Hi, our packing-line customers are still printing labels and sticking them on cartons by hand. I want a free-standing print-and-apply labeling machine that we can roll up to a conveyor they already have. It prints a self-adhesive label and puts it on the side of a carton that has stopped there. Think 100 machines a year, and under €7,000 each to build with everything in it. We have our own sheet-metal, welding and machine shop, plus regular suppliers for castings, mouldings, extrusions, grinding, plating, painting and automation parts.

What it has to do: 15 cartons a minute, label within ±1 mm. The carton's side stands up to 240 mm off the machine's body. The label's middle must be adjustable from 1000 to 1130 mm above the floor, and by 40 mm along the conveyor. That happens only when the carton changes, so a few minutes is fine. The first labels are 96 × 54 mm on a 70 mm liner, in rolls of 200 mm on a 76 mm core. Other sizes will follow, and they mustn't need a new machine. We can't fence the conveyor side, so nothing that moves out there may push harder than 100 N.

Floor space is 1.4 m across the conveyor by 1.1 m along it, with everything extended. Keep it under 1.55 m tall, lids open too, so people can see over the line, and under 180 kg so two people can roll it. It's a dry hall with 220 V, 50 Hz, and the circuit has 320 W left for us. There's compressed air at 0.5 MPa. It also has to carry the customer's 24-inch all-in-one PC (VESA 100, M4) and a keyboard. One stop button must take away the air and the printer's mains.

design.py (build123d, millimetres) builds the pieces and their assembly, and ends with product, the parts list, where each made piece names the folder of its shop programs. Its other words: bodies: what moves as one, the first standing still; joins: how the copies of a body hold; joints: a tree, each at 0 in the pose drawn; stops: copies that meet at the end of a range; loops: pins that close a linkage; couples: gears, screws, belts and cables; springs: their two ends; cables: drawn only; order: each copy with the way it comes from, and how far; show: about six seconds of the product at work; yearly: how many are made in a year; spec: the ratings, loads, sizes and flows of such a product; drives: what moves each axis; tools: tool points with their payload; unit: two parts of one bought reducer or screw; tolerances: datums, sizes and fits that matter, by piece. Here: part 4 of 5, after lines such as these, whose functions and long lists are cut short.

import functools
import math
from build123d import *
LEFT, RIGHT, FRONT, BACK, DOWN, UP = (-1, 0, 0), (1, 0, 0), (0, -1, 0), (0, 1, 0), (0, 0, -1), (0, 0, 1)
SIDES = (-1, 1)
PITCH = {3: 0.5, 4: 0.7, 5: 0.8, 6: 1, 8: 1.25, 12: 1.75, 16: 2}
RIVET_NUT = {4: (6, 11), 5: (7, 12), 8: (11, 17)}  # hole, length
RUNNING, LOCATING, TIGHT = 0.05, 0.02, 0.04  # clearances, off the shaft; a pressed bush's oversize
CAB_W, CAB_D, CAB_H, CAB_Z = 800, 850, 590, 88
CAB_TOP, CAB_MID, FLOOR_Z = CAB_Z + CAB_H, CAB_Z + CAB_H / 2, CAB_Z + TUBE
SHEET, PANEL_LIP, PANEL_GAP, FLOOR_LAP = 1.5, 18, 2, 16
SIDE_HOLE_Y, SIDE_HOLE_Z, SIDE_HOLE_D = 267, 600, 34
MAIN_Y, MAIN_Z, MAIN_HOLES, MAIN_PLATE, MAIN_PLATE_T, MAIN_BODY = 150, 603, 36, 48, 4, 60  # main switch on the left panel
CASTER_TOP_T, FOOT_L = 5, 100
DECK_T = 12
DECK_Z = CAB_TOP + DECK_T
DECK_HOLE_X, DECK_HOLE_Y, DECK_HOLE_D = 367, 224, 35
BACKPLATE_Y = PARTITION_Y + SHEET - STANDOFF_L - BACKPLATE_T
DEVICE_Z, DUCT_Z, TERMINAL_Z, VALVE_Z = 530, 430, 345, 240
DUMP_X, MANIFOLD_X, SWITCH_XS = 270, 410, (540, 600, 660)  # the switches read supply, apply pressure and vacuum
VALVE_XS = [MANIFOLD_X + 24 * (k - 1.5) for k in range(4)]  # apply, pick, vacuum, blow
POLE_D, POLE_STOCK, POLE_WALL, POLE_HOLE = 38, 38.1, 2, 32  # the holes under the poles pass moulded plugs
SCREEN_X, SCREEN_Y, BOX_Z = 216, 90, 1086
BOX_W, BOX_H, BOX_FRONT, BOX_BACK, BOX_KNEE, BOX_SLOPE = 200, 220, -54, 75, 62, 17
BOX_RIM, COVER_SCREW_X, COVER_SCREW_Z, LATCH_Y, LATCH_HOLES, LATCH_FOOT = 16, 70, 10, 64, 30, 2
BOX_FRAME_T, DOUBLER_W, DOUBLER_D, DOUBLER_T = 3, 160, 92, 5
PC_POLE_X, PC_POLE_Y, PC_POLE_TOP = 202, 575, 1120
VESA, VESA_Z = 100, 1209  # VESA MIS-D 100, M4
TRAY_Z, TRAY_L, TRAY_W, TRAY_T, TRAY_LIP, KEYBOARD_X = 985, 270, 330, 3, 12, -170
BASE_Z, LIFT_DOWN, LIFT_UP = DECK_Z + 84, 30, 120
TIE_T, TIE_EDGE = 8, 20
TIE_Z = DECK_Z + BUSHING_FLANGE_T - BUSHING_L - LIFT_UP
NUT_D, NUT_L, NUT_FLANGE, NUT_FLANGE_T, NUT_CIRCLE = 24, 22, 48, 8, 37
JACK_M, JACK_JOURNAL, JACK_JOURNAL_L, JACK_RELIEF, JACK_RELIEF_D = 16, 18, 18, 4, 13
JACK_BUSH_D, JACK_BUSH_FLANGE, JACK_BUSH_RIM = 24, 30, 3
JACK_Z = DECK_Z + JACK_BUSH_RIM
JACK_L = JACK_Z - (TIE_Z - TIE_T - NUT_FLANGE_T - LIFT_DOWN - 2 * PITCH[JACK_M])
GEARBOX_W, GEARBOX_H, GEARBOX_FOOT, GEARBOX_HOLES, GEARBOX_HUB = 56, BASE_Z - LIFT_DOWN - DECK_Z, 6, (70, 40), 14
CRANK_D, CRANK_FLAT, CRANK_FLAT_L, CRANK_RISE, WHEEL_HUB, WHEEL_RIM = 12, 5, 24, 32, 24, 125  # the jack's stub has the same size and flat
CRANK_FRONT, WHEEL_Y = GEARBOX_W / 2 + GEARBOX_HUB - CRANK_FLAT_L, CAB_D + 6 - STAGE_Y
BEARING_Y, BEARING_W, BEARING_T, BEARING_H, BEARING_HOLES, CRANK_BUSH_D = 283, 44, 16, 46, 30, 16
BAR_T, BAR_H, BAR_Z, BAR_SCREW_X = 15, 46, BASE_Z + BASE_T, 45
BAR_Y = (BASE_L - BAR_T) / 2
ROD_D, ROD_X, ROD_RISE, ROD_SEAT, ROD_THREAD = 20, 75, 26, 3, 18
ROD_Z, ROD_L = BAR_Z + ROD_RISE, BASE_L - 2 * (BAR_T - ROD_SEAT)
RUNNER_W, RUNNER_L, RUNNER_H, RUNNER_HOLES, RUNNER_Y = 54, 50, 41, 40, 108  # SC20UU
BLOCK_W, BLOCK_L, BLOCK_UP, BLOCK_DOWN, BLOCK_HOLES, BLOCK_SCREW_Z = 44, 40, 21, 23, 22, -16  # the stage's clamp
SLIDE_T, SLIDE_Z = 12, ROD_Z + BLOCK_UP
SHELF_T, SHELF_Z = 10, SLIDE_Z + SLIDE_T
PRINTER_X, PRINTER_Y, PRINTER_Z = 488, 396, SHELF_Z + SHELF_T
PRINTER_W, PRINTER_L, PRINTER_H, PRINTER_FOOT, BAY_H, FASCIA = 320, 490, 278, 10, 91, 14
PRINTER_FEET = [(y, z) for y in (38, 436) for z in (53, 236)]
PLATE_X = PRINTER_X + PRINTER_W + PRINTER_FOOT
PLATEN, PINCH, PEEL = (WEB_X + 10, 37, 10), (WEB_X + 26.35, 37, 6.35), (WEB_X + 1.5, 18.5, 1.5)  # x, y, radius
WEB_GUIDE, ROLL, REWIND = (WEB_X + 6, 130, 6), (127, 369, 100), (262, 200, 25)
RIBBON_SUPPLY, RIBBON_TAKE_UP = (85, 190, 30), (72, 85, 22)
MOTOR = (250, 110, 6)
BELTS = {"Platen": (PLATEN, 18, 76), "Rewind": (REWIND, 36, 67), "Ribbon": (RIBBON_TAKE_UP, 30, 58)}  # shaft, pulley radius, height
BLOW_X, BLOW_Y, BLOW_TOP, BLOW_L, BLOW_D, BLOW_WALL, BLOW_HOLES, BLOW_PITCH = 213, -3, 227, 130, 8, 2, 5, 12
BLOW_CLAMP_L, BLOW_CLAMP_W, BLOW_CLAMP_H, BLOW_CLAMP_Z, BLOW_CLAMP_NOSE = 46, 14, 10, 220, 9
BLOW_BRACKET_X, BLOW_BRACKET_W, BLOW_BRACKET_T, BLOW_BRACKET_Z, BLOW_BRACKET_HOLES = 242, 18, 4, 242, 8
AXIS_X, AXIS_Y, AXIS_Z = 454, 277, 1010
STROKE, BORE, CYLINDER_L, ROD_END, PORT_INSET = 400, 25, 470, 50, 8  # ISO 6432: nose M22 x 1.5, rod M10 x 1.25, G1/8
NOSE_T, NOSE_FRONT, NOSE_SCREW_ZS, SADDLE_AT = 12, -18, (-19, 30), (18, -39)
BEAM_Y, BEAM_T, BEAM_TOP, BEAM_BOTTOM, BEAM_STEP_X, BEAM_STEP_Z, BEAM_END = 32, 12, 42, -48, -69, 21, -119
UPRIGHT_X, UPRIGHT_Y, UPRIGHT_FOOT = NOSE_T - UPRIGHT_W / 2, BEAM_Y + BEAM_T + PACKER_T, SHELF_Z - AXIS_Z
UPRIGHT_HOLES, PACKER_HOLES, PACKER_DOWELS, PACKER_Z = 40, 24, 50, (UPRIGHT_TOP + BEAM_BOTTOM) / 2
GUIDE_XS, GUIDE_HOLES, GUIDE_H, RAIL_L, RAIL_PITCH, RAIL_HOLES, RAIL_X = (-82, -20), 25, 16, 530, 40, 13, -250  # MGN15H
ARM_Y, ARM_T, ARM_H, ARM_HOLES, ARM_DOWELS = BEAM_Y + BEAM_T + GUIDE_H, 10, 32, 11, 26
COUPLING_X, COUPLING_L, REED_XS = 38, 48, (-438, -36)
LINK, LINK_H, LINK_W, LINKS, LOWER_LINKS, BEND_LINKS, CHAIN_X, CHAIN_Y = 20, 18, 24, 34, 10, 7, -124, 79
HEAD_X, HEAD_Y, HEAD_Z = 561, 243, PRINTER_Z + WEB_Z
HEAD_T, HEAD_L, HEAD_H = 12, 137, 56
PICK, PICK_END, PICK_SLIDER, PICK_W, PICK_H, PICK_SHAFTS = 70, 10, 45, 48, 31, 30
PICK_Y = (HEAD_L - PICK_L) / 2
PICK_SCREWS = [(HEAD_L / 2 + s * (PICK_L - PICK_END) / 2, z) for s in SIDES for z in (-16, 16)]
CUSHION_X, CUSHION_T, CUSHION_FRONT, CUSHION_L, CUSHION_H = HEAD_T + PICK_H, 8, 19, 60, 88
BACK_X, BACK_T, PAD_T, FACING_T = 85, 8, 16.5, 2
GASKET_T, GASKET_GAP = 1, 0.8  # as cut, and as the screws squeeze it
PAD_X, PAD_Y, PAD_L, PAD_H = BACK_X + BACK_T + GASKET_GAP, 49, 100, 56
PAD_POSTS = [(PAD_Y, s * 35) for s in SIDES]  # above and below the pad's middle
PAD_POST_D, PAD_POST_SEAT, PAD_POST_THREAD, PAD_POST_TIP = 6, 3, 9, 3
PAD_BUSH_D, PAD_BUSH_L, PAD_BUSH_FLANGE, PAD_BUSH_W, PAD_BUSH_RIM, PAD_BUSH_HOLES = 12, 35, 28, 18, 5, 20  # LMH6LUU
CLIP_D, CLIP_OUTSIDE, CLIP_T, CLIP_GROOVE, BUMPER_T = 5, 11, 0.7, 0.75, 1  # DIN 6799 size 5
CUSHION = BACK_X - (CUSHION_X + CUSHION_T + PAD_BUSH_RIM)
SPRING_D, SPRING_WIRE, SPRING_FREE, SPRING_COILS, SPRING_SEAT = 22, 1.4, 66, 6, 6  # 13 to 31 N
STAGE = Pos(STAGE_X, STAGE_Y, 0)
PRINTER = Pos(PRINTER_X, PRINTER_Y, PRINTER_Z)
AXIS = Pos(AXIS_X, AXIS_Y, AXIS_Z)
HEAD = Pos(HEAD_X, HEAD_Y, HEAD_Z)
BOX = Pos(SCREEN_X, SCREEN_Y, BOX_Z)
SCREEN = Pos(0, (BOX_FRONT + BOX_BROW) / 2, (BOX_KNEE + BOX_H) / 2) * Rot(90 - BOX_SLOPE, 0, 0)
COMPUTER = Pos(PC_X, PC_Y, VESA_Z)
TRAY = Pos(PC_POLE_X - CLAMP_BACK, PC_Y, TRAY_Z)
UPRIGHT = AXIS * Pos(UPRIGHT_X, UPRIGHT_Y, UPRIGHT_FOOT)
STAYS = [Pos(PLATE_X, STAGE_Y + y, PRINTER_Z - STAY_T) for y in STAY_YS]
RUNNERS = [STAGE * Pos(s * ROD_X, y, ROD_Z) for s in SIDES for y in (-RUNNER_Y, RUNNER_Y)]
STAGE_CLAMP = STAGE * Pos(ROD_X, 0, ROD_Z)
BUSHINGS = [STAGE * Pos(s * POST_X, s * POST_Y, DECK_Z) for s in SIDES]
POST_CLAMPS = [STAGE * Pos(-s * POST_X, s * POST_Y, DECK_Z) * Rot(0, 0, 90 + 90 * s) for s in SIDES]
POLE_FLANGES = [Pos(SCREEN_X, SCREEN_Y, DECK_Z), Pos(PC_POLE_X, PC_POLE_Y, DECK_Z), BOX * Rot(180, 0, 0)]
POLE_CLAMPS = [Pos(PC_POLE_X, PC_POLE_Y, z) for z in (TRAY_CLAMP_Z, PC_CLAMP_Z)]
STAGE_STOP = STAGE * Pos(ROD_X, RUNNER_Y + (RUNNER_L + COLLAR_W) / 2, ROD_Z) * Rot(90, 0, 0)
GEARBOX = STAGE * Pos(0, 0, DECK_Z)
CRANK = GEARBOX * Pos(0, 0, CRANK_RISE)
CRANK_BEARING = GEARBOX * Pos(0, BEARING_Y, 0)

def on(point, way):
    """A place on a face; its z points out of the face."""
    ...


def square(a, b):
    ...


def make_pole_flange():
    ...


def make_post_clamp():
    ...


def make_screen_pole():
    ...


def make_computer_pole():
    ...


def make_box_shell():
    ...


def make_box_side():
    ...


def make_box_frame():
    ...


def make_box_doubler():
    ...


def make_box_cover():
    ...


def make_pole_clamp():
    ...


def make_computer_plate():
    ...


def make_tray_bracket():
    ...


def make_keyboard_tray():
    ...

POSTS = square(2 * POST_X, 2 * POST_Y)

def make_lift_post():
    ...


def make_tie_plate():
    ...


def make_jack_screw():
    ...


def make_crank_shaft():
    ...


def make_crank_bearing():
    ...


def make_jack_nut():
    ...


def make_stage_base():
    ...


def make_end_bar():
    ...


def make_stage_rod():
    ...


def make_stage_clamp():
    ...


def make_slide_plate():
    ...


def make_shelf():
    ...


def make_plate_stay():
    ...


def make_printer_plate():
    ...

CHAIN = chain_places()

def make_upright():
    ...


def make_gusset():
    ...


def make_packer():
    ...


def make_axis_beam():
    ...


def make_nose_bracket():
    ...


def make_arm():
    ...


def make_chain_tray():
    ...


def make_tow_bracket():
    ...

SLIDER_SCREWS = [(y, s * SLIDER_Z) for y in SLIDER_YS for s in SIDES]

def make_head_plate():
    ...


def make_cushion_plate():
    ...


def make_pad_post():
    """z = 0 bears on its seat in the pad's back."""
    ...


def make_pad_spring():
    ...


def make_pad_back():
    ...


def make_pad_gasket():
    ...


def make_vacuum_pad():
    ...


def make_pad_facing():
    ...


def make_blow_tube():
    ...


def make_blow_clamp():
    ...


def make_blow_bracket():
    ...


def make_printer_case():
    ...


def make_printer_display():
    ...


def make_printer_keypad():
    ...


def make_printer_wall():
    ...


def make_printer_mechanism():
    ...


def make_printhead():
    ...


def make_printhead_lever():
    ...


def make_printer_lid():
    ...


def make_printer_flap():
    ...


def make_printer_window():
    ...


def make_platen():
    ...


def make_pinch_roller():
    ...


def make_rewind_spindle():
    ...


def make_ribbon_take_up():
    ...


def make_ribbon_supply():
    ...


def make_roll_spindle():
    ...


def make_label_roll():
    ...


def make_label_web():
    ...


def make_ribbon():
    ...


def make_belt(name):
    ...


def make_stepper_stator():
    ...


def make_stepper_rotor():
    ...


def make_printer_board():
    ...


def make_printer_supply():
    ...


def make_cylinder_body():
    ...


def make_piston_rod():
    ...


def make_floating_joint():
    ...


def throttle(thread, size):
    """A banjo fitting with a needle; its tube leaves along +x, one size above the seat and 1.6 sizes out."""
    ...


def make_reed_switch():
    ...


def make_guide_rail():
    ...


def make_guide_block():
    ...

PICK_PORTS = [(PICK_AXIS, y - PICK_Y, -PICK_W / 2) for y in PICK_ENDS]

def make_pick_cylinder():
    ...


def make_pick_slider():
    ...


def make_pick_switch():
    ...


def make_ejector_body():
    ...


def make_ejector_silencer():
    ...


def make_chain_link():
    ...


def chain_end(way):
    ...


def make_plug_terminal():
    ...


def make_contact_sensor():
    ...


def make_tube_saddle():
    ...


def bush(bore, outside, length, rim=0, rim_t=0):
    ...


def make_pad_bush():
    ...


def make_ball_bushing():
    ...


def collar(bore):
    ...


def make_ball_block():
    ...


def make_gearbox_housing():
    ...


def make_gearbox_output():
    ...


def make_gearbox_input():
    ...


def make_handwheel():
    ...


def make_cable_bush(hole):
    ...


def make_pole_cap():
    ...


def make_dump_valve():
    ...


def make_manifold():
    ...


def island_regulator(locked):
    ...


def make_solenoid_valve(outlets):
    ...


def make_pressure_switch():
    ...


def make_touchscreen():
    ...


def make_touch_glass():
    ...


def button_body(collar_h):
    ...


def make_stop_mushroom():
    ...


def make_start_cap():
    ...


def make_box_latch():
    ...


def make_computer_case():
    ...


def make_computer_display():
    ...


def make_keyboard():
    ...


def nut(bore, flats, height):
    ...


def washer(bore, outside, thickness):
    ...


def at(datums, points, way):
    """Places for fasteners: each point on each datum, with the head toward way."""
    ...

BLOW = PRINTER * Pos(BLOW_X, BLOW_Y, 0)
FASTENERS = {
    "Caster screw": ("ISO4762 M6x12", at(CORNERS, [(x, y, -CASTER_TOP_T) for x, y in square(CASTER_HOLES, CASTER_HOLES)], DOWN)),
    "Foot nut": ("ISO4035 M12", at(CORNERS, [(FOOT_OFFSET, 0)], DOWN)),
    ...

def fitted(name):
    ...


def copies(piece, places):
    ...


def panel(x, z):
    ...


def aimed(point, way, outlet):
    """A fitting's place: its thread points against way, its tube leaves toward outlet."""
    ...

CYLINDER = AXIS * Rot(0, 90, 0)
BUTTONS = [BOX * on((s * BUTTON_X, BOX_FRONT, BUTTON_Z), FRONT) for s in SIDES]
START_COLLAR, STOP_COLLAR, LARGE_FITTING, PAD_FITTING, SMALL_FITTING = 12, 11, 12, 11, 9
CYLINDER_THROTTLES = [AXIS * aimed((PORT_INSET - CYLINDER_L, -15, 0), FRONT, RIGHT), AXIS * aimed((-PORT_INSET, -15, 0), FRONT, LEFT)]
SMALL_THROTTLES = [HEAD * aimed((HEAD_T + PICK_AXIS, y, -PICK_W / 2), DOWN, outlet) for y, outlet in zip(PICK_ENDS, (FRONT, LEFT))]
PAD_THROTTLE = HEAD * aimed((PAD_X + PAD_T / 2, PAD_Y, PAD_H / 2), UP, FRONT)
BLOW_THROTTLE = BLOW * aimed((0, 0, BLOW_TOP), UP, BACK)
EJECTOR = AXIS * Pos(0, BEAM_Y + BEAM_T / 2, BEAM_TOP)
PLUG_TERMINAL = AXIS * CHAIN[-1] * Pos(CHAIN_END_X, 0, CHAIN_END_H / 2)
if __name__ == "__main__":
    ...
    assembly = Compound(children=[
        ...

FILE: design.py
        panel(DUMP_X, VALVE_Z) * make_dump_valve(),  # Dump valve-1
        panel(MANIFOLD_X, VALVE_Z) * make_manifold(),  # Manifold-1
        *copies(make_solenoid_valve(SIDES), [panel(x, VALVE_Z) for x in VALVE_XS[:2]]),  # Solenoid valve
        *copies(make_solenoid_valve([1]), [panel(x, VALVE_Z) for x in VALVE_XS[2:]]),  # Jet solenoid valve
        panel(VALVE_XS[0], VALVE_Z) * island_regulator(locked=True),  # Apply regulator-1
        panel(VALVE_XS[3], VALVE_Z) * island_regulator(locked=False),  # Blow regulator-1
        *copies(make_pressure_switch(), [panel(x, VALVE_Z) for x in SWITCH_XS]),  # Pressure switch

        *copies(make_ball_bushing(), BUSHINGS),  # Ball bushing
        *copies(make_post_clamp(), POST_CLAMPS),  # Post clamp
        STAGE * Pos(0, 0, DECK_Z) * bush(JACK_JOURNAL, JACK_BUSH_D + TIGHT, DECK_T, JACK_BUSH_FLANGE, JACK_BUSH_RIM),  # Jack bush-1
        STAGE * Pos(0, 0, JACK_Z) * make_jack_screw(),  # Jack screw-1
        GEARBOX * make_gearbox_housing(),  # Gearbox housing-1
        CRANK * aimed((0, 0, 0), DOWN, RIGHT) * make_gearbox_output(),  # Gearbox output-1
        CRANK * aimed((0, 0, 0), BACK, UP) * make_gearbox_input(),  # Gearbox input-1
        CRANK * aimed((0, CRANK_FRONT, 0), BACK, UP) * make_crank_shaft(),  # Crank shaft-1
        CRANK_BEARING * make_crank_bearing(),  # Crank bearing-1
        CRANK_BEARING * on((0, BEARING_T / 2, CRANK_RISE), BACK) * bush(CRANK_D, CRANK_BUSH_D + TIGHT, BEARING_T, 22, 2),  # Crank bush-1
        CRANK * aimed((0, WHEEL_Y, 0), FRONT, UP) * make_handwheel(),  # Handwheel-1
        STAGE * Pos(0, 0, TIE_Z - TIE_T) * make_jack_nut(),  # Jack nut-1
        STAGE * Pos(0, 0, TIE_Z) * make_tie_plate(),  # Tie plate-1
        *copies(make_lift_post(), [STAGE * Pos(x, y, TIE_Z) for x, y in POSTS]),  # Lift post
        STAGE * Pos(0, 0, BASE_Z) * make_stage_base(),  # Stage base-1
        *copies(make_end_bar(), [STAGE * Pos(0, s * BAR_Y, BAR_Z) * Rot(0, 0, 90 + 90 * s) for s in SIDES]),  # End bar
        *copies(make_stage_rod(), at(STAGE, [(s * ROD_X, -ROD_L / 2, ROD_Z) for s in SIDES], BACK)),  # Stage rod
        STAGE_STOP * collar(ROD_D),  # Stop collar-1
        *copies(make_ball_block(), RUNNERS),  # Ball block
        STAGE_CLAMP * make_stage_clamp(),  # Stage clamp-1
        STAGE * Pos(0, 0, SLIDE_Z) * make_slide_plate(),  # Slide plate-1
        STAGE * Pos(0, 0, SHELF_Z) * make_shelf(),  # Shelf-1
        *copies(make_plate_stay(), STAYS),  # Plate stay
        Pos(PLATE_X, PRINTER_Y, PRINTER_Z) * make_printer_plate(),  # Printer plate-1

        PRINTER * make_printer_case(),  # Printer case-1
        PRINTER * make_printer_display(),  # Printer display-1
        PRINTER * make_printer_keypad(),  # Printer keypad-1
        PRINTER * make_printer_wall(),  # Printer wall-1
        PRINTER * make_printer_mechanism(),  # Printer mechanism-1
        PRINTER * make_printhead(),  # Printhead-1
        PRINTER * make_printhead_lever(),  # Printhead lever-1
        PRINTER * make_printer_lid(),  # Printer lid-1
        PRINTER * make_printer_flap(),  # Printer flap-1
        PRINTER * make_printer_window(),  # Printer window-1
        PRINTER * make_printer_board(),  # Printer board-1
        PRINTER * make_printer_supply(),  # Printer supply-1
        PRINTER * Pos(*MOTOR[:2]) * make_stepper_stator(),  # Stepper stator-1
        PRINTER * Pos(*MOTOR[:2]) * make_stepper_rotor(),  # Stepper rotor-1
        PRINTER * Pos(*PLATEN[:2]) * make_platen(),  # Platen-1
        PRINTER * Pos(*PINCH[:2]) * make_pinch_roller(),  # Pinch roller-1
        PRINTER * Pos(*REWIND[:2]) * make_rewind_spindle(),  # Rewind spindle-1
        PRINTER * Pos(*RIBBON_TAKE_UP[:2]) * make_ribbon_take_up(),  # Ribbon spindle-1
        PRINTER * Pos(*RIBBON_SUPPLY[:2]) * make_ribbon_supply(),  # Ribbon roll-1
        PRINTER * Pos(*ROLL[:2]) * make_roll_spindle(),  # Roll spindle-1
        PRINTER * Pos(*ROLL[:2]) * make_label_roll(),  # Label roll-1
        PRINTER * make_belt("Platen"),  # Platen belt-1
        PRINTER * make_belt("Rewind"),  # Rewind belt-1
        PRINTER * make_belt("Ribbon"),  # Ribbon belt-1
        PRINTER * make_label_web(),  # Label web-1
        PRINTER * make_ribbon(),  # Ribbon-1
        PRINTER * Pos(BLOW_BRACKET_X, BLOW_Y + BLOW_CLAMP_W / 2, BLOW_BRACKET_Z) * make_blow_bracket(),  # Blow bracket-1
        BLOW * Pos(0, 0, BLOW_CLAMP_Z) * make_blow_clamp(),  # Blow clamp-1
        BLOW * Pos(0, 0, BLOW_TOP) * make_blow_tube(),  # Blow tube-1

        UPRIGHT * make_upright(),  # Upright-1
        UPRIGHT * make_gusset(),  # Gusset-1
        AXIS * Pos(UPRIGHT_X, UPRIGHT_Y, PACKER_Z) * make_packer(),  # Packer-1
        AXIS * Pos(0, BEAM_Y, 0) * make_axis_beam(),  # Axis beam-1
        AXIS * make_nose_bracket(),  # Nose bracket-1
        AXIS * Pos(0, *SADDLE_AT) * make_tube_saddle(),  # Tube saddle-1
        CYLINDER * make_cylinder_body(),  # Cylinder body-1
        CYLINDER * make_piston_rod(),  # Piston rod-1
        CYLINDER * Pos(0, 0, NOSE_T) * nut(22, 30, 8),  # Nose nut-1
        CYLINDER * Pos(0, 0, COUPLING_X) * make_floating_joint(),  # Floating joint-1
        *copies(make_reed_switch(), [CYLINDER * Pos(0, 0, x) * Rot(0, 0, 45 * s) for s, x in zip(SIDES, REED_XS)]),  # Reed switch
        *copies(throttle(9.7, LARGE_FITTING), CYLINDER_THROTTLES),  # Cylinder throttle
        *copies(throttle(5, SMALL_FITTING), SMALL_THROTTLES),  # Small throttle
        PAD_THROTTLE * throttle(5, PAD_FITTING),  # Pad throttle-1
        BLOW_THROTTLE * throttle(5, SMALL_FITTING),  # Blow throttle-1
        *copies(make_guide_block(), [AXIS * Pos(x, BEAM_Y + BEAM_T, 0) for x in GUIDE_XS]),  # Guide block
        AXIS * Pos(0, ARM_Y, 0) * make_guide_rail(),  # Guide rail-1
        AXIS * Pos(0, ARM_Y, 0) * make_arm(),  # Arm-1
        EJECTOR * make_ejector_body(),  # Ejector body-1
        EJECTOR * make_ejector_silencer(),  # Ejector silencer-1
        AXIS * make_chain_tray(),  # Chain tray-1
        AXIS * make_tow_bracket(),  # Tow bracket-1
        AXIS * CHAIN[0] * chain_end(-1),  # Chain fixed end-1
        *copies(make_chain_link(), [AXIS * place for place in CHAIN[:-1]]),  # Chain link
        AXIS * CHAIN[-1] * chain_end(1),  # Chain moving end-1
        PLUG_TERMINAL * make_plug_terminal(),  # Plug terminal-1
        HEAD * make_head_plate(),  # Head plate-1
        HEAD * Pos(HEAD_T, PICK_Y, 0) * make_pick_cylinder(),  # Pick cylinder-1
        HEAD * Pos(HEAD_T, PICK_Y, 0) * make_pick_slider(),  # Pick slider-1
        HEAD * Pos(HEAD_T, PICK_Y, 0) * make_pick_switch(),  # Pick switch-1
        HEAD * Pos(CUSHION_X, 0, 0) * make_cushion_plate(),  # Cushion plate-1
        HEAD * Pos(CUSHION_X, CUSHION_FRONT, 0) * make_contact_sensor(),  # Contact sensor-1
        *copies(make_pad_bush(), [HEAD * aimed((CUSHION_X + CUSHION_T, y, z), RIGHT, BACK) for y, z in PAD_POSTS]),  # Pad bush
        *copies(make_pad_post(), at(HEAD, [(BACK_X + PAD_POST_SEAT, y, z) for y, z in PAD_POSTS], LEFT)),  # Pad post
        *copies(washer(PAD_POST_D, CLIP_OUTSIDE, BUMPER_T), at(HEAD, [(BACK_X - CUSHION - PAD_BUSH_L, y, z) for y, z in PAD_POSTS], LEFT)),  # Pad bumper
        HEAD * on((BACK_X + SPRING_SEAT, PAD_Y, 0), LEFT) * make_pad_spring(),  # Pad spring-1
        HEAD * Pos(BACK_X, 0, 0) * make_pad_back(),  # Pad back-1
        HEAD * Pos(PAD_X - (GASKET_GAP + GASKET_T) / 2, 0, 0) * make_pad_gasket(),  # Pad gasket-1
        HEAD * Pos(PAD_X, 0, 0) * make_vacuum_pad(),  # Vacuum pad-1
        HEAD * Pos(PAD_X + PAD_T, 0, 0) * make_pad_facing(),  # Pad facing-1

        *copies(make_pole_flange(), POLE_FLANGES),  # Pole flange
        POLE_FLANGES[0] * make_screen_pole(),  # Screen pole-1
        BOX * make_box_shell(),  # Box shell-1
        *copies(make_box_side(), [BOX * Pos(s * (BOX_W - SHEET) / 2, 0, 0) for s in SIDES]),  # Box side
        BOX * make_box_frame(),  # Box frame-1
        BOX * Pos(0, 0, SHEET) * make_box_doubler(),  # Box doubler-1
        BOX * make_box_cover(),  # Box cover-1
        BOX * Pos(0, LATCH_Y, BOX_H) * make_box_latch(),  # Box latch-1
        BOX * SCREEN * make_touchscreen(),  # Touchscreen-1
        BOX * SCREEN * make_touch_glass(),  # Touch glass-1
        BUTTONS[0] * button_body(START_COLLAR),  # Start button-1
        BUTTONS[0] * Pos(0, 0, START_COLLAR) * make_start_cap(),  # Start cap-1
        BUTTONS[1] * button_body(STOP_COLLAR),  # Stop button-1
        BUTTONS[1] * Pos(0, 0, STOP_COLLAR) * make_stop_mushroom(),  # Stop mushroom-1
        *copies(nut(22, 27, 6), at(BUTTONS, [(0, 0, -SHEET)], DOWN)),  # Button nut
        POLE_FLANGES[1] * make_computer_pole(),  # Computer pole-1
        Pos(PC_POLE_X, PC_POLE_Y, PC_POLE_TOP) * make_pole_cap(),  # Pole cap-1
        *copies(make_cable_bush(POLE_HOLE), [*at(POLE_FLANGES[:2], [(0, 0, -DECK_T)], DOWN), BOX * Pos(0, 0, SHEET + DOUBLER_T)]),  # Cable bush
        on((DECK_HOLE_X, DECK_HOLE_Y, CAB_TOP), DOWN) * make_cable_bush(DECK_HOLE_D),  # Bundle bush-1
        *copies(make_pole_clamp(), POLE_CLAMPS),  # Pole clamp
        COMPUTER * make_computer_plate(),  # Computer plate-1
        COMPUTER * make_computer_case(),  # Computer case-1
        COMPUTER * make_computer_display(),  # Computer display-1
        TRAY * make_tray_bracket(),  # Tray bracket-1
        TRAY * make_keyboard_tray(),  # Keyboard tray-1
        TRAY * Pos(KEYBOARD_X, 0, 0) * make_keyboard(),  # Keyboard-1

        *fitted("Caster screw"),  # Caster screw
        *fitted("Foot nut"),  # Foot nut
        *fitted("Standoff"),  # Standoff
        *fitted("Hatch nut"),  # Hatch nut
        *fitted("Hatch screw"),  # Hatch screw
        *fitted("Filter nut"),  # Filter nut
        *fitted("Filter screw"),  # Filter screw
        *fitted("Main switch screw"),  # Main switch screw
        *fitted("Backplate screw"),  # Backplate screw
        *fitted("DIN rail screw"),  # DIN rail screw
        *fitted("Air unit screw"),  # Air unit screw
        *fitted("Earth nut"),  # Earth nut
        *fitted("Catch screw"),  # Catch screw
        *fitted("Door nut"),  # Door nut
        *fitted("Door screw"),  # Door screw
        *fitted("Tab screw"),  # Tab screw
        *fitted("Deck screw"),  # Deck screw
        *fitted("Deck earth screw"),  # Deck earth screw
        *fitted("Pole flange screw"),  # Pole flange screw
        *fitted("Pole pinch screw"),  # Pole pinch screw
        *fitted("Post flange screw"),  # Post flange screw
        *fitted("Post pinch screw"),  # Post pinch screw
        *fitted("Bushing screw"),  # Bushing screw
        *fitted("Gearbox screw"),  # Gearbox screw
        *fitted("Crank bearing screw"),  # Crank bearing screw
        *fitted("Crank screw"),  # Crank screw
        *fitted("Handwheel screw"),  # Handwheel screw
        *fitted("Post screw"),  # Post screw
        *fitted("Tie screw"),  # Tie screw
        *fitted("Nut flange screw"),  # Nut flange screw
        *fitted("End bar screw"),  # End bar screw
        *fitted("Rod screw"),  # Rod screw
        *fitted("Stop collar screw"),  # Stop collar screw
        *fitted("Stage pinch screw"),  # Stage pinch screw
        *fitted("Slide plate screw"),  # Slide plate screw
        *fitted("Shelf screw"),  # Shelf screw
        *fitted("Earth screw"),  # Earth screw
        *fitted("Stay foot screw"),  # Stay foot screw
        *fitted("Stay screw"),  # Stay screw
        *fitted("Printer screw"),  # Printer screw
        *fitted("Upright washer"),  # Upright washer
        *fitted("Upright screw"),  # Upright screw
        *fitted("Gusset screw"),  # Gusset screw
        *fitted("Gusset dowel"),  # Gusset dowel
        *fitted("Foot dowel"),  # Foot dowel
        *fitted("Beam dowel"),  # Beam dowel
        *fitted("Guide pin"),  # Guide pin
        *fitted("Arm dowel"),  # Arm dowel
        *fitted("Pick dowel"),  # Pick dowel
        *fitted("Slider dowel"),  # Slider dowel
        *fitted("Beam screw"),  # Beam screw
        *fitted("Nose screw"),  # Nose screw
        *fitted("Saddle screw"),  # Saddle screw
        *fitted("Guide screw"),  # Guide screw
        *fitted("Rail screw"),  # Rail screw
        *fitted("Rod nut"),  # Rod nut
        *fitted("Ejector screw"),  # Ejector screw
        *fitted("Chain tray screw"),  # Chain tray screw
        *fitted("Fixed end nut"),  # Fixed end nut
        *fitted("Fixed end screw"),  # Fixed end screw
        *fitted("Moving end screw"),  # Moving end screw
        *fitted("Tow screw"),  # Tow screw
        *fitted("Arm screw"),  # Arm screw
        *fitted("Pick screw"),  # Pick screw
        *fitted("Cushion screw"),  # Cushion screw
        *fitted("Pad bush screw"),  # Pad bush screw
        *fitted("Pad post screw"),  # Pad post screw
        *fitted("Sensor screw"),  # Sensor screw
        *fitted("Post clip"),  # Post clip
        *fitted("Pad screw"),  # Pad screw
        *fitted("Blow bracket screw"),  # Blow bracket screw
        *fitted("Blow clamp screw"),  # Blow clamp screw
        *fitted("Blow set screw"),  # Blow set screw
        *fitted("Blow end screw"),  # Blow end screw
        *fitted("Cover screw"),  # Cover screw
        *fitted("Latch nut"),  # Latch nut
        *fitted("Latch screw"),  # Latch screw
        *fitted("Clamp pinch screw"),  # Clamp pinch screw
        *fitted("Tray screw"),  # Tray screw
        *fitted("Computer plate screw"),  # Computer plate screw
        *fitted("VESA screw"),  # VESA screw
    ])


# ---------------------------------------------------------------- product

def made(material, finish, *names, **more):
    return {name: {"folder": name.lower().replace(" ", "_"), "material": material, "finish": finish, **more} for name in names}


def bought(name, material, finish, grams, *threads, **more):
    return {"bought": name, "material": material, "finish": finish, "grams": grams, **({"threads": sum(threads, [])} if threads else {}), **more}


def thread(d, points, way, length, pitch=None, male=False):
    """Threads that start at the points and run against way."""
    return [{"male": male, "d": d, "pitch": pitch or PITCH[d], "from": list(Vector(p)), "to": list(Vector(p) - Vector(way) * length)} for p in points]


def each(name, count=None, first=1):
    return [f"{name}-{k + first}" for k in range(count or len(FASTENERS[name][1]))]


def every(*names):
    """All copies of these fasteners, and the one copy of each other piece."""
    return [copy for name in names for copy in (each(name) if name in FASTENERS else [f"{name}-1"])]


def spot(place, *offset):
    return list((place * Pos(*offset)).position if offset else place.position)


def put(names, way, travel=60):
    return {"put": [names] if isinstance(names, str) else names, "from": list(way), "travel": travel}


def drive(name, numbers=None, travel=40):
    """Steps that bring fasteners in along their axes."""
    ways = {}
    for k, place in enumerate(FASTENERS[name][1], 1):
        if numbers is None or k in numbers:
            ways.setdefault(tuple(round(v) for v in place.z_axis.direction), []).append(f"{name}-{k}")
    return [put(names, way, travel) for way, names in ways.items()]


def group(name, way, travel, *steps):
    return [{"group": name, "steps": list(steps)}, put(f"@{name}", way, travel)]


def joint(name, kind, base, moves, point, axis, span=None, **more):
    return {"name": name, "type": kind, "on": base, "moves": moves, "at": list(point), "axis": list(axis), **({"range": span} if span else {}), **more}


def laid(body, radius, *corners):
    """A cable's way: straight runs, bent to the radius at each corner."""
    points = [Vector(*c) for c in corners]
    ways = [(b - a).normalized() for a, b in zip(points, points[1:])]
    through = [(points[0], ways[0])]
    for corner, before, after in zip(points[1:], ways, ways[1:]):
        reach = radius * math.tan(math.radians(before.get_angle(after)) / 2)
        through += [(corner - before * reach, before), (corner + after * reach, after)]
    return [[body, list(p), list(way)] for p, way in [*through, (points[-1], ways[-1])]]


def hung(body, *points, first=None, last=None, shift=(0, 0, 0)):
    """A cable's way: a free curve through the points."""
    p = [Vector(*point) + Vector(shift) for point in points]
    chords = [(b - a).normalized() for a, b in zip(p, p[1:])]
    ways = [Vector(first or chords[0]), *[a + b for a, b in zip(chords, chords[1:])], Vector(last or (chords[-1] if chords else first))]
    return [[body, list(point), list(way.normalized())] for point, way in zip(p, ways)]


def cable(d, finish, *ways):
    return {"d": d, "finish": finish, "through": sum(ways, [])}


def backward(way):
    return [[body, point, [-v for v in heading]] for body, point, heading in way[::-1]]


def into(body, fitting, size):
    """The end of a tube in a throttle fitting."""
    return [[body, spot(fitting, 1.6 * size, 0, size), list(-fitting.x_axis.direction)]]


def board(x, depth, z):
    return (x, BACKPLATE_Y - depth, z)


def ducted(x0, z0, x1, z1, depth, lane=0):
    """From one device's terminal, along the duct, to another's."""
    return laid("cabinet", 13, board(x0, depth, z0), board(x0, depth, DUCT_Z + lane), board(x1, depth, DUCT_Z + lane), board(x1, depth, z1))


def chained(y, z):
    """Through the cable chain, from its fixed end to its moving end."""
    places = [("stage", CHAIN[0] * Pos(-30, y, z)), *[(f"chain link {k + 1}", CHAIN[k] * Pos(LINK / 2, y, z)) for k in range(LINKS)],
              ("carriage", CHAIN[-1] * Pos(30, y, z))]
    return [[body, spot(AXIS * place), list(place.x_axis.direction)] for body, place in places]


def deck_bundle(x=0, y=0):
    return hung("cabinet", (DECK_HOLE_X, DECK_HOLE_Y, DECK_Z), (394, 231, 770), (414, 233, 855), first=UP, last=(0.05, 0, 1), shift=(x, y, 0))


def cylinder_bundle(z=0):
    return hung("stage", (404, 236, 895), (350, 238, 960), (243, 238, 970), (121, 240, 977), shift=(z / 2, 0, z))


def chain_bundle(y=0, z=0):
    """Tied to the saddle, then under the beam and up to the chain."""
    return hung("stage", (422, 258, 925), spot(AXIS, -19, SADDLE_AT[0] - 4, SADDLE_AT[1] - 4), (410, 306, 950), (390, 345, 950), (398, 372, 975), (410, 368, 1010),
                first=(0.1, 0.6, 0.8), last=(0.1, -0.2, 1), shift=(-z, y, 0))


def head_bundle(x=0, z=0):
    return hung("carriage", (541, 337, 1130), (558, 310, 1114), (581, 290, 1095), shift=(x, x, z))


def picker_bundle(x=0):
    return hung("picker", (612, 258, 1072), shift=(x, x, 0), first=(0.5, -0.7, -0.6))


def sensor_loop():
    return hung("picker", (620, 232, 1034), (612, 229, 1002), (604, 230, 976), first=(-0.1, -0.2, -1))


def trunk(x, y, *below):
    """From a bight behind the doors through the deck's hole, up the wrapped bundle; the bight pays out as the lift rises."""
    hole = (DECK_HOLE_X + x, DECK_HOLE_Y + y)
    return laid("cabinet", 20, *below, (hole[0], hole[1] - 90, 540), (*hole, 630), (*hole, CAB_TOP)) + deck_bundle(x, y)


def over_tray(y=0, z=0):
    """Level with the chain, and clear of the tray's edge."""
    return hung("stage", spot(AXIS * CHAIN[0], CHAIN_X - BEAM_STEP_X, y, z), first=LEFT)


def to_chain(y, z):
    return chain_bundle(y, z) + over_tray(y, z) + chained(y, z)


def up_pole(flange, x, y, *below):
    px, py, _ = spot(flange)
    return laid("cabinet", 20, *below, (px + x, py + y, below[-1][2]), (px + x, py + y, BOX_Z))


def side_bundle(y=0, z=0):
    """Along the side panel as far as the air inlet's branch."""
    return hung("cabinet", (835, 320, 636), (835, 440, 628), first=(0.1, 1, 0.1), last=BACK, shift=(-y, 0, z))


def printer_bundle(y=0, z=0):
    return hung("cabinet", (830, 580, 620), (820, 720, 635), (812, 836, 692), (800, 890, 790), shift=(-y, -z / 2, z))


def side_hole(y, z, *inside):
    hole = (SIDE_HOLE_Y + 1.5 * y, SIDE_HOLE_Z + 1.5 * z)
    return laid("cabinet", 20, *inside, (735, *hole), (CAB_W, *hole)) + side_bundle(y, z)


def to_printer(y, z, port):
    x, back, height = spot(PRINTER, port[0], PRINTER_L + 4, port[1])
    return printer_bundle(y, z) + hung("stage", (x, back + 40, height - 35), (x, back, height), first=UP, last=FRONT)


PAINT, BLACK, CLEAR_TUBE = "#c9c9c6 paint", "black plastic", "#dfe2e4 plastic"
PRINTER_UNIT = "thermal-transfer label printer 4 inch 300 dpi with stepper motor, peeler and rewinder, threaded with ribbon and web, 220 V 150 W"
CYLINDER_UNIT = "pneumatic cylinder ISO 6432 25 x 400, air-cushioned, with two reed switches 24 V"
PICK_UNIT = "guided rodless pneumatic cylinder 10 x 70, magnetically coupled, with reed switch 24 V"
GUIDE_UNIT = "linear guide MGN15H, rail 530 with two ball blocks"
CHAIN_UNIT = "cable chain 14 x 16 R45, 34 links with end brackets"
EJECTOR_UNIT = "multistage vacuum ejector 35 L/min with silencer and push-in fittings"

VALVE_UNIT = "valve island: two 5/2 and two 3/2 solenoid valves 24 V 2.5 W and two pressure regulators, one with a key lock, on a manifold"
COMPUTER_UNIT = "all-in-one computer 23.8 inch, 19 V 65 W"
SCREEN_UNIT = "touchscreen 6.5 inch, 24 V 7 W"
START_UNIT, STOP_UNIT = "push button 22 mm green, 2 NO, 24 V", "emergency stop button 22 mm, twist release, 2 NC, 24 V"
CASTER_UNIT = "swivel caster 50, 100 kg"
GEARBOX_UNIT = "bevel gearbox 1:1, 5 N m, with hollow shafts 12"

PRINTER_PIECES = {
    "Printer case": bought(PRINTER_UNIT, "steel", "#1d1d1f paint", 4600, thread(5, [(PRINTER_W + PRINTER_FOOT, y, z) for y, z in PRINTER_FEET], RIGHT, 14)),
    "Printer display": bought(PRINTER_UNIT, "glass", "#46505a plastic", 60),
    "Printer keypad": bought(PRINTER_UNIT, "ABS", "#8f9092 plastic", 20),
    "Printer wall": bought(PRINTER_UNIT, "aluminium", "aluminium", 1650),
    "Printer mechanism": bought(PRINTER_UNIT, "steel", "zinc steel", 1100,
                                thread(4, [(BLOW_BRACKET_X, BLOW_Y + BLOW_CLAMP_W / 2 + BLOW_BRACKET_T, BLOW_BRACKET_Z)], FRONT, 10)),
    "Printhead": bought(PRINTER_UNIT, "aluminium", "aluminium", 220),
    "Printhead lever": bought(PRINTER_UNIT, "ABS", "#2c8a22 plastic", 20),
    "Printer board": bought(PRINTER_UNIT, "FR4", "#1f6b3a plastic", 260),
    "Printer supply": bought(PRINTER_UNIT, "steel", "zinc steel", 600),
    "Stepper stator": bought(PRINTER_UNIT, "steel", "blackened steel", 280),
    "Label web": bought(PRINTER_UNIT, "card", "#8fc4cf plastic", 8, flexible=True),
    "Ribbon": bought(PRINTER_UNIT, "PET", BLACK, 1, flexible=True),
    **{f"{name} belt": bought(PRINTER_UNIT, "rubber", "black rubber", 5) for name in BELTS},
}
PRINTER_LID = {
    "Printer lid": bought(PRINTER_UNIT, "steel", "#1d1d1f paint", 1700),
    "Printer flap": bought(PRINTER_UNIT, "steel", "#1d1d1f paint", 600),
    "Printer window": bought(PRINTER_UNIT, "PC", "#b9bdc0 plastic", 80),
}
PRINTER_SHAFTS = {  # piece: joint, place, material, finish, grams
    "Platen": ("feed", PLATEN, "rubber", "black rubber", 130),
    "Stepper rotor": ("stepper", MOTOR, "steel", "steel", 110),
    "Pinch roller": ("pinch", PINCH, "rubber", "grey rubber", 60),
    "Rewind spindle": ("liner rewind", REWIND, "acetal (POM)", BLACK, 280),
    "Ribbon spindle": ("ribbon take-up", RIBBON_TAKE_UP, "acetal (POM)", BLACK, 250),
    "Ribbon roll": ("ribbon supply", RIBBON_SUPPLY, "acetal (POM)", BLACK, 380),
    "Roll spindle": ("label roll", ROLL, "acetal (POM)", BLACK, 300),
}

PIECES = {
    **made("mild steel S235", PAINT, "Front post", "Rear post", "Bottom cross rail", "Bottom side rail", "Top cross rail", "Top side rail", "Caster plate"),
    **made("steel DC01", PAINT, "Floor panel", "Right panel", "Left panel", "Rear panel", "Rear hatch", "Partition", "Door", "Box shell", "Box side",
           "Box frame", "Box cover", "Tray bracket", "Keyboard tray"),
    **made("mild steel S235", "zinc steel", "Backplate", "Box doubler", "Tie plate", "Plate stay", "Door tab"),
    **made("aluminium 6061-T6", "aluminium", "Deck", "Stage base", "End bar", "Stage clamp", "Slide plate", "Shelf", "Printer plate", "Upright", "Gusset",
           "Packer", "Axis beam", "Nose bracket", "Arm", "Head plate", "Cushion plate", "Pad back", "Vacuum pad", "Blow clamp", "Pole clamp", "Crank bearing"),
    **made("stainless steel 304", "stainless steel", "Screen pole", "Computer pole", "Computer plate", "Chain tray", "Tow bracket", "Blow tube",
           "Blow bracket", "Pad spring"),
    **made("steel C45", "chrome", "Pole flange", "Post clamp", "Crank shaft"),
    **made("hardened shaft steel", "chrome", "Lift post", "Stage rod", "Pad post"),
    **made("steel C45", "blackened steel", "Jack screw", threads=thread(JACK_M, [(0, 0, -JACK_L)], DOWN, JACK_L - JACK_JOURNAL_L - JACK_RELIEF, male=True)),
    **made("phosphor bronze", "bronze", "Jack nut", threads=thread(JACK_M, [(0, 0, NUT_L)], UP, NUT_L + NUT_FLANGE_T)),
    **made("rubber NBR", "black rubber", "Pad gasket"),
    **made("aluminium 5052-H32", "#262626 paint", "Pad facing"),  # coated with black PTFE, on which the label glides
    **PRINTER_PIECES, **PRINTER_LID,
    **{name: bought(PRINTER_UNIT, *row[2:]) for name, row in PRINTER_SHAFTS.items()},
    "Label roll": bought("label roll 200 on a 76 core", "card", "white plastic", 1700, prop=True),
    "Cylinder body": bought(CYLINDER_UNIT, "stainless steel", "stainless steel", 390, thread(22, [(0, 0, 22)], UP, 22, 1.5, male=True),
                            thread(9.7, [(0, -15, -PORT_INSET), (0, -15, PORT_INSET - CYLINDER_L)], FRONT, 7.5, 0.907)),
    "Piston rod": bought(CYLINDER_UNIT, "steel", "chrome", 310, thread(10, [(0, 0, ROD_END)], UP, 22, 1.25, male=True)),
    "Nose nut": bought("cylinder nose nut M22 x 1.5", "steel", "zinc steel", 25, thread(22, [(0, 0, 8)], UP, 8, 1.5)),
    "Floating joint": bought("floating joint M10 x 1.25", "steel", "blackened steel", 140, thread(10, [(0, 0, 0)], DOWN, 15, 1.25),
                             thread(10, [(0, 0, HEAD_X + HEAD_T - 1 - AXIS_X - COUPLING_X)], UP, 26, 1.25, male=True)),
    "Cylinder throttle": bought("one-way throttle fitting G1/8 for 6 mm tube, meter-out", "brass", "blackened steel", 20, thread(9.7, [(0, 0, 0)], UP, 6, 0.907, male=True)),
    "Small throttle": bought("one-way throttle fitting M5 for 4 mm tube, meter-out", "brass", "chrome", 8, thread(5, [(0, 0, 0)], UP, 4.5, male=True)),
    # these two throttle what comes from the tube: the blow is trimmed, and the suction passes freely
    "Blow throttle": bought("one-way throttle fitting M5 for 4 mm tube, meter-in", "brass", "chrome", 8, thread(5, [(0, 0, 0)], UP, 4.5, male=True)),
    "Pad throttle": bought("one-way throttle fitting M5 for 6 mm tube, meter-in", "brass", "chrome", 11, thread(5, [(0, 0, 0)], UP, 5.5, male=True)),
    "Reed switch": bought(CYLINDER_UNIT, "stainless steel", "stainless steel", 12),  # a screwed band clamps it where it is set
    "Guide rail": bought(GUIDE_UNIT, "steel", "steel", 560),
    "Guide block": bought(GUIDE_UNIT, "steel", "steel", 92, thread(3, [(x, 0, z) for x, z in square(GUIDE_HOLES, GUIDE_HOLES)], FRONT, 4)),
    "Pick cylinder": bought(PICK_UNIT, "aluminium", "aluminium", 190, thread(4, [(0, y - PICK_Y, z) for y, z in PICK_SCREWS], LEFT, 8),
                            thread(5, PICK_PORTS, DOWN, 5)),
    "Pick slider": bought(PICK_UNIT, "aluminium", "aluminium", 160, thread(4, [(PICK_H, y - PICK_Y, z) for y, z in SLIDER_SCREWS], RIGHT, 8)),
    "Pick switch": bought(PICK_UNIT, "PA6", BLACK, 4),
    "Ejector body": bought(EJECTOR_UNIT, "PA6-GF30", "#0c9a5e plastic", 35),
    "Ejector silencer": bought(EJECTOR_UNIT, "PA6-GF30", BLACK, 60),
    "Chain link": bought(CHAIN_UNIT, "PA6", BLACK, 3),
    "Chain fixed end": bought(CHAIN_UNIT, "PA6", BLACK, 8),
    "Chain moving end": bought(CHAIN_UNIT, "PA6", BLACK, 8),
    "Plug terminal": bought("plug-in terminal block, 7 ways", "PA6", "#52c583 plastic", 12),
    "Contact sensor": bought("background-suppression photo sensor 24 V, set to 27.5 mm", "ABS", "#d8d4c8 plastic", 6),
    "Tube saddle": bought("cable-tie saddle with M4 insert", "PA6", "white plastic", 3, thread(4, [(0, 0, 0)], RIGHT, 9)),
    "Pad bush": bought("long flanged linear ball bushing LMH6LUU", "steel", "steel", 28),
    "Pad bumper": bought("polyurethane bumper washer 6 x 11 x 1", "TPU", "black rubber", 0.1),
    "Crank bush": bought("flanged sintered bronze bush 12 x 16 x 18", "sintered bronze", "bronze", 12),
    "Jack bush": bought("flanged sintered bronze bush 18 x 24 x 15", "sintered bronze", "bronze", 26),
    "Ball bushing": bought("flanged linear ball bushing LMF25UU", "steel", "chrome", 340),
    "Ball block": bought("linear ball bushing block SC20UU", "aluminium", "aluminium", 255,
                         thread(6, [(x, y, BLOCK_UP) for x, y in square(RUNNER_HOLES, RUNNER_HOLES)], UP, 12)),
    "Gearbox housing": bought(GEARBOX_UNIT, "aluminium", "aluminium", 370),
    "Gearbox output": bought(GEARBOX_UNIT, "steel", "steel", 25),
    "Gearbox input": bought(GEARBOX_UNIT, "steel", "steel", 75, thread(6, [(12, 0, (GEARBOX_W + GEARBOX_HUB) / 2)], RIGHT, 6)),
    "Stop collar": bought("shaft collar 20", "steel", "blackened steel", 52, thread(6, [(17, 0, 0)], RIGHT, 7)),
    "Handwheel": bought("handwheel 125 with revolving handle, bore 12", "aluminium", "black paint", 340, thread(6, [(14, 0, -WHEEL_HUB / 2)], RIGHT, 8)),
    "Caster fork": bought(CASTER_UNIT, "steel", "zinc steel", 520),  # it swivels and rolls once the feet are wound up
    "Caster wheel": bought(CASTER_UNIT, "PA6", "grey plastic", 70),
    "Levelling foot": bought("levelling foot M12 x 75, pad 50", "steel", "zinc steel", 240, thread(12, [(0, 0, FOOT_L)], UP, 75, male=True)),
    "Door pull": bought("snap-in recessed pull 118", "ABS", "#8e8e8a plastic", 16),
    "Door catch": bought("magnetic catch 40 N", "ABS", "white plastic", 22),
    "Grommet": bought("rubber grommet 34", "rubber", "black rubber", 2),
    **{name: bought(f"knurled countersunk rivet nut M{m}", "steel", "zinc steel", grams, thread(m, [(0, 0, 0)], UP, RIVET_NUT[m][1]))
       for name, m, grams in (("Rivet nut", 8, 5), ("Door rivet nut", 5, 2), ("Catch rivet nut", 4, 1))},
    "Earth stud": bought("weld stud M5 x 12 for the earth lugs", "mild steel S235", "steel", 3, thread(5, [(0, 0, 12)], UP, 10, male=True)),
    "Gland": {"bought": "GLAND M16"},
    "Gland nut": bought("lock nut M16 x 1.5", "brass", "chrome", 8, thread(16, [(0, 0, 5)], UP, 5, 1.5)),
    "Sensor socket": bought("M12 panel socket, 4 poles, 24 V", "brass", "chrome", 20, thread(16, [(0, 0, 0)], UP, 14, 1.5, male=True)),
    "Mains plug": bought("mains plug 250 V 10 A, earthed", "PVC", "white plastic", 40),
    "DIN rail": bought("DIN rail 35 x 7.5, 540 long", "steel", "zinc steel", 190),
    "Wire duct": bought("slotted wire duct 50 x 60", "PVC", "grey plastic", 170),
    "Main switch": bought("main switch, two poles, 220 V 20 A, with terminal shroud, earth terminal and cord grips", "PA6", "dark grey plastic", 110,
                          thread(4, [(x, SHEET, z) for x, z in square(MAIN_HOLES, MAIN_HOLES)], FRONT, 9)),
    "Switch handle": bought("padlockable handle 48 for the main switch", "PC", "#b3162b plastic", 27),
    "Breaker": bought("two-pole circuit breaker C6 with 30 mA RCD, 220 V, rail clip", "PA6", "white plastic", 330),
    "Power supply": bought("power supply 220 V to 24 V 100 W, rail clip", "PC", "#3d5a8a plastic", 450),
    "Computer supply": bought("power supply 220 V to 19 V 90 W, rail clip", "PC", "#3d5a8a plastic", 380),
    "PLC": bought("PLC 24 V, 14 inputs, 10 transistor outputs 0.5 A, RS-232 and Ethernet, rail clip", "PC", "dark grey plastic", 550),
    "Safety relay": bought("safety relay 24 V, two channels, monitored manual reset, rail clip", "PC", "#e3c000 plastic", 300),
    "Contactor": bought("contactor 220 V 9 A with mirror contact, coil 24 V 3 W, rail clip", "PA6", "dark grey plastic", 230),
    "Terminal strip": bought("ten terminal blocks 2.5 mm2, rail clip", "PA6", "grey plastic", 140),
    "Socket strip": bought("two mains sockets 250 V 10 A, rail clip", "PC", "white plastic", 200),
    "Filter regulator": bought("filter-regulator G1/4 with gauge, drain and lockable shut-off, 0.5 MPa", "aluminium", "dark grey paint", 450),
    "Dump valve": bought("soft-start and dump valve G1/4, 24 V 3 W", "aluminium", "aluminium", 280),
    "Manifold": bought(VALVE_UNIT, "aluminium", "aluminium", 380),
    "Solenoid valve": bought(VALVE_UNIT, "aluminium", "#d5d7da paint", 120),
    "Jet solenoid valve": bought(VALVE_UNIT, "aluminium", "#d5d7da paint", 110),
    "Apply regulator": bought(VALVE_UNIT, "aluminium", "aluminium", 80),
    "Blow regulator": bought(VALVE_UNIT, "aluminium", "aluminium", 70),
    "Pressure switch": bought("pressure and vacuum switch -0.1 to 1 MPa, 24 V", "ABS", "dark grey plastic", 70),
    "Touchscreen": bought(SCREEN_UNIT, "ABS", "#9b9c9c plastic", 480),
    "Touch glass": bought(SCREEN_UNIT, "glass", "#7c7f80 plastic", 60),
    # the cap and the mushroom move in their buttons
    "Start button": bought(START_UNIT, "zinc", "chrome", 35, thread(22, [(0, 0, 0)], UP, 14, 1, male=True)),
    "Start cap": bought(START_UNIT, "PC", "#0b7a5a plastic", 2),
    "Stop button": bought(STOP_UNIT, "PA6", "#ecc800 plastic", 35, thread(22, [(0, 0, 0)], UP, 14, 1, male=True)),
    "Stop mushroom": bought(STOP_UNIT, "PC", "#b3162b plastic", 12),
    "Button nut": bought("ring nut M22 x 1", "PA6", BLACK, 2, thread(22, [(0, 0, 6)], UP, 6, 1)),
    "Box latch": bought("toggle latch", "zinc", PAINT, 70),
    "Computer case": bought(COMPUTER_UNIT, "ABS", "#161617 plastic", 1300, thread(4, [(0, y, z) for y, z in square(VESA, VESA)], RIGHT, 9)),
    "Computer display": bought(COMPUTER_UNIT, "glass", "#0c0e12 plastic", 2700),
    "Pole cap": bought("slit ribbed tube cap 38 with cable entry", "rubber", "grey rubber", 4),
    "Cable bush": bought("ribbed cable bush 32", "rubber", "black rubber", 2),
    "Bundle bush": bought("ribbed cable bush 35", "rubber", "black rubber", 3),
    "Keyboard": bought("cordless keyboard", "ABS", BLACK, 400),
    **{name: {"bought": size} for name, (size, _) in FASTENERS.items()},
    "Fixed end nut": {"bought": "CLINCH M3", "material": "stainless steel 17-4PH"},  # age-hardened, to clinch in stainless sheet
}

CHAIN_BODIES = ["stage", *[f"chain link {k + 1}" for k in range(LINKS)]]
BODIES = {
    "cabinet": [],
    "crank": every("Gearbox input", "Crank shaft", "Crank screw", "Handwheel", "Handwheel screw"),
    "jack": every("Jack screw", "Gearbox output"),
    "lift": [*every("Jack nut", "Tie plate", "Stage base", "Stop collar", "Post screw", "Tie screw", "Nut flange screw", "End bar screw", "Rod screw",
                    "Stop collar screw"), *each("Lift post", 4), *each("End bar", 2), *each("Stage rod", 2)],
    "stage": [*every("Stage clamp", "Slide plate", "Shelf", "Printer plate", *PRINTER_PIECES, "Blow bracket", "Blow clamp", "Blow tube", "Blow throttle",
                     "Upright", "Gusset", "Packer", "Axis beam", "Nose bracket", "Tube saddle", "Cylinder body", "Nose nut", "Ejector body", "Ejector silencer",
                     "Chain tray", "Chain fixed end", "Stage pinch screw", "Slide plate screw", "Shelf screw", "Earth screw", "Stay foot screw", "Stay screw",
                     "Printer screw", "Upright washer", "Upright screw", "Gusset screw", "Beam screw", "Nose screw", "Saddle screw", "Guide screw", "Ejector screw",
                     "Chain tray screw", "Fixed end nut", "Fixed end screw", "Blow bracket screw", "Blow clamp screw", "Blow set screw", "Blow end screw",
                     "Gusset dowel", "Foot dowel", "Beam dowel", "Guide pin"),
              *each("Ball block", 4), *each("Plate stay", 2), *each("Guide block", 2), *each("Reed switch", 2), *each("Cylinder throttle", 2)],
    "carriage": [*every("Piston rod", "Floating joint", "Guide rail", "Arm", "Tow bracket", "Chain moving end", "Plug terminal", "Head plate",
                        "Pick cylinder", "Pick switch", "Rod nut", "Rail screw", "Tow screw", "Moving end screw", "Arm screw", "Pick screw", "Arm dowel",
                        "Pick dowel"), *each("Small throttle", 2)],
    "picker": [*every("Pick slider", "Cushion plate", "Contact sensor", "Pad spring", "Cushion screw", "Slider dowel", "Pad bush screw", "Sensor screw"),
               *each("Pad bush", 2)],
    "pad": [*every("Pad back", "Pad gasket", "Vacuum pad", "Pad facing", "Pad throttle", "Pad screw", "Pad post screw", "Post clip"),
            *each("Pad post", 2), *each("Pad bumper", 2)],
    "printer lid": every(*PRINTER_LID),
    **{name.lower(): every(name) for name in PRINTER_SHAFTS},
    "roll spindle": every("Roll spindle", "Label roll"),
    **{body: [f"Chain link-{k}"] for k, body in enumerate(CHAIN_BODIES[1:], 1)},
}

FRAME_CORNERS = [("Front post-1", 1, 1), ("Front post-2", 1, 2), ("Rear post-1", 2, 1), ("Rear post-2", 2, 2)]  # post, cross rail, side rail
UPPER_DEVICES = [*every("Breaker", "Power supply", "PLC", "Safety relay", "Computer supply"), *each("Contactor", 2)]
LOWER_DEVICES = [*each("Terminal strip", 3), "Socket strip-1"]
JOINS = [
    # MIG fillets on the frame, stitches on its panels
    *[[post, f"{level} {rail}", "weld"] for post, a, b in FRAME_CORNERS for level in ("Bottom", "Top") for rail in (f"cross rail-{a}", f"side rail-{b}")],
    *[[f"Caster plate-{k + 1}", f"Bottom {rail}", "weld"] for k in range(4) for rail in (f"cross rail-{k % 2 + 1}", f"side rail-{k // 2 + 1}")],
    *[["Floor panel-1", rail, "weld"] for rail in each("Bottom cross rail", 2) + each("Bottom side rail", 2)],
    *[[sheet, f"{level} {rail}", "weld"] for level in ("Bottom", "Top")
      for sheet, rail in (("Left panel-1", "side rail-1"), ("Right panel-1", "side rail-2"), ("Rear panel-1", "cross rail-2"))],
    *[["Partition-1", other, "weld"] for other in ("Floor panel-1", *each("Top side rail", 2))],
    # TIG seams, ground flush
    *[["Box shell-1", other, "weld"] for other in ("Box side-1", "Box side-2", "Box frame-1")],
    *[["Box frame-1", side, "weld"] for side in each("Box side", 2)], ["Tray bracket-1", "Keyboard tray-1", "weld"],
    # stud welds
    *[[stud, sheet, "weld"] for stud, sheet in zip(each("Earth stud", 4), ("Floor panel-1", "Door-1", "Door-2", "Box shell-1"))],
    *[[f"Rivet nut-{k + 1}", f"Top cross rail-{k % 2 + 1}" if k < 4 else f"Top side rail-{k // 2 - 1}", "crimp"] for k in range(8)],
    *[[f"Door rivet nut-{k + 1}", f"Front post-{k // 4 + 1}", "crimp"] for k in range(8)],
    *[[rivet, "Top cross rail-1", "crimp"] for rivet in each("Catch rivet nut", 4)],
    # self-clinching: the sheet flows into each knurl and undercut
    *[[standoff, "Partition-1", "press"] for standoff in each("Standoff")],
    *[[clinch, f"Door-{k // 4 + 1}", "press"] for k, clinch in enumerate(each("Door nut"))],
    *[[clinch, sheet, "press"] for name, sheet in (("Fixed end nut", "Chain tray-1"), ("Hatch nut", "Rear panel-1"), ("Filter nut", "Left panel-1"),
                                                   ("Latch nut", "Box shell-1")) for clinch in each(name)],
    # m6 dowels in reamed holes; each is pressed into one piece, and slips into the next
    *[[dowel, piece, "press"] for name, piece in (("Gusset dowel", "Gusset-1"), ("Beam dowel", "Upright-1"), ("Guide pin", "Axis beam-1"), ("Arm dowel", "Arm-1"))
      for dowel in each(name)],
    ["Foot dowel-1", "Upright-1", "press"], ["Foot dowel-2", "Gusset-1", "press"],
    ["Pick dowel-1", "Head plate-1", "press"], ["Slider dowel-1", "Cushion plate-1", "press"],
    # the dowels for the slots are pressed to the floor of the pick unit's holes, with retaining compound; the slider is backed from behind
    ["Pick dowel-2", "Pick cylinder-1", "press"], ["Slider dowel-2", "Pick slider-1", "press"],
    # flanged bushes
    ["Crank bush-1", "Crank bearing-1", "press"],
    ["Jack bush-1", "Deck-1", "press"], ["Pole cap-1", "Computer pole-1", "press"], ["Cable bush-3", "Box doubler-1", "press"],
    *[[sleeve, "Deck-1", "press"] for sleeve in ("Bundle bush-1", *each("Cable bush", 2))],
    *[[f"Door pull-{k}", f"Door-{k}", "snap"] for k in (1, 2)],
    *[[grommet, sheet, "snap"] for grommet, sheet in zip(each("Grommet", 2), every("Right panel", "Left panel"))],
    ["Touchscreen-1", "Box shell-1", "snap"],
    *[[device, "DIN rail-1", "snap"] for device in UPPER_DEVICES], *[[device, "DIN rail-2", "snap"] for device in LOWER_DEVICES],
    ["Pole flange-1", "Screen pole-1", "clamp"], ["Pole flange-3", "Screen pole-1", "clamp"],
    *[[clamp, "Computer pole-1", "clamp"] for clamp in ("Pole flange-2", "Pole clamp-1", "Pole clamp-2")],
    ["Pad facing-1", "Vacuum pad-1", "glue"],  # epoxy, on the sheet's bare side
    ["Label roll-1", "Roll spindle-1", "rests"], ["Keyboard-1", "Keyboard tray-1", "rests"], ["Mains plug-1", "Deck-1", "rests"],
]

PAD_FACE = spot(HEAD, PAD_X + PAD_T + FACING_T, PAD_Y, 0)
TURN_PER_MM = 360 / PITCH[JACK_M]
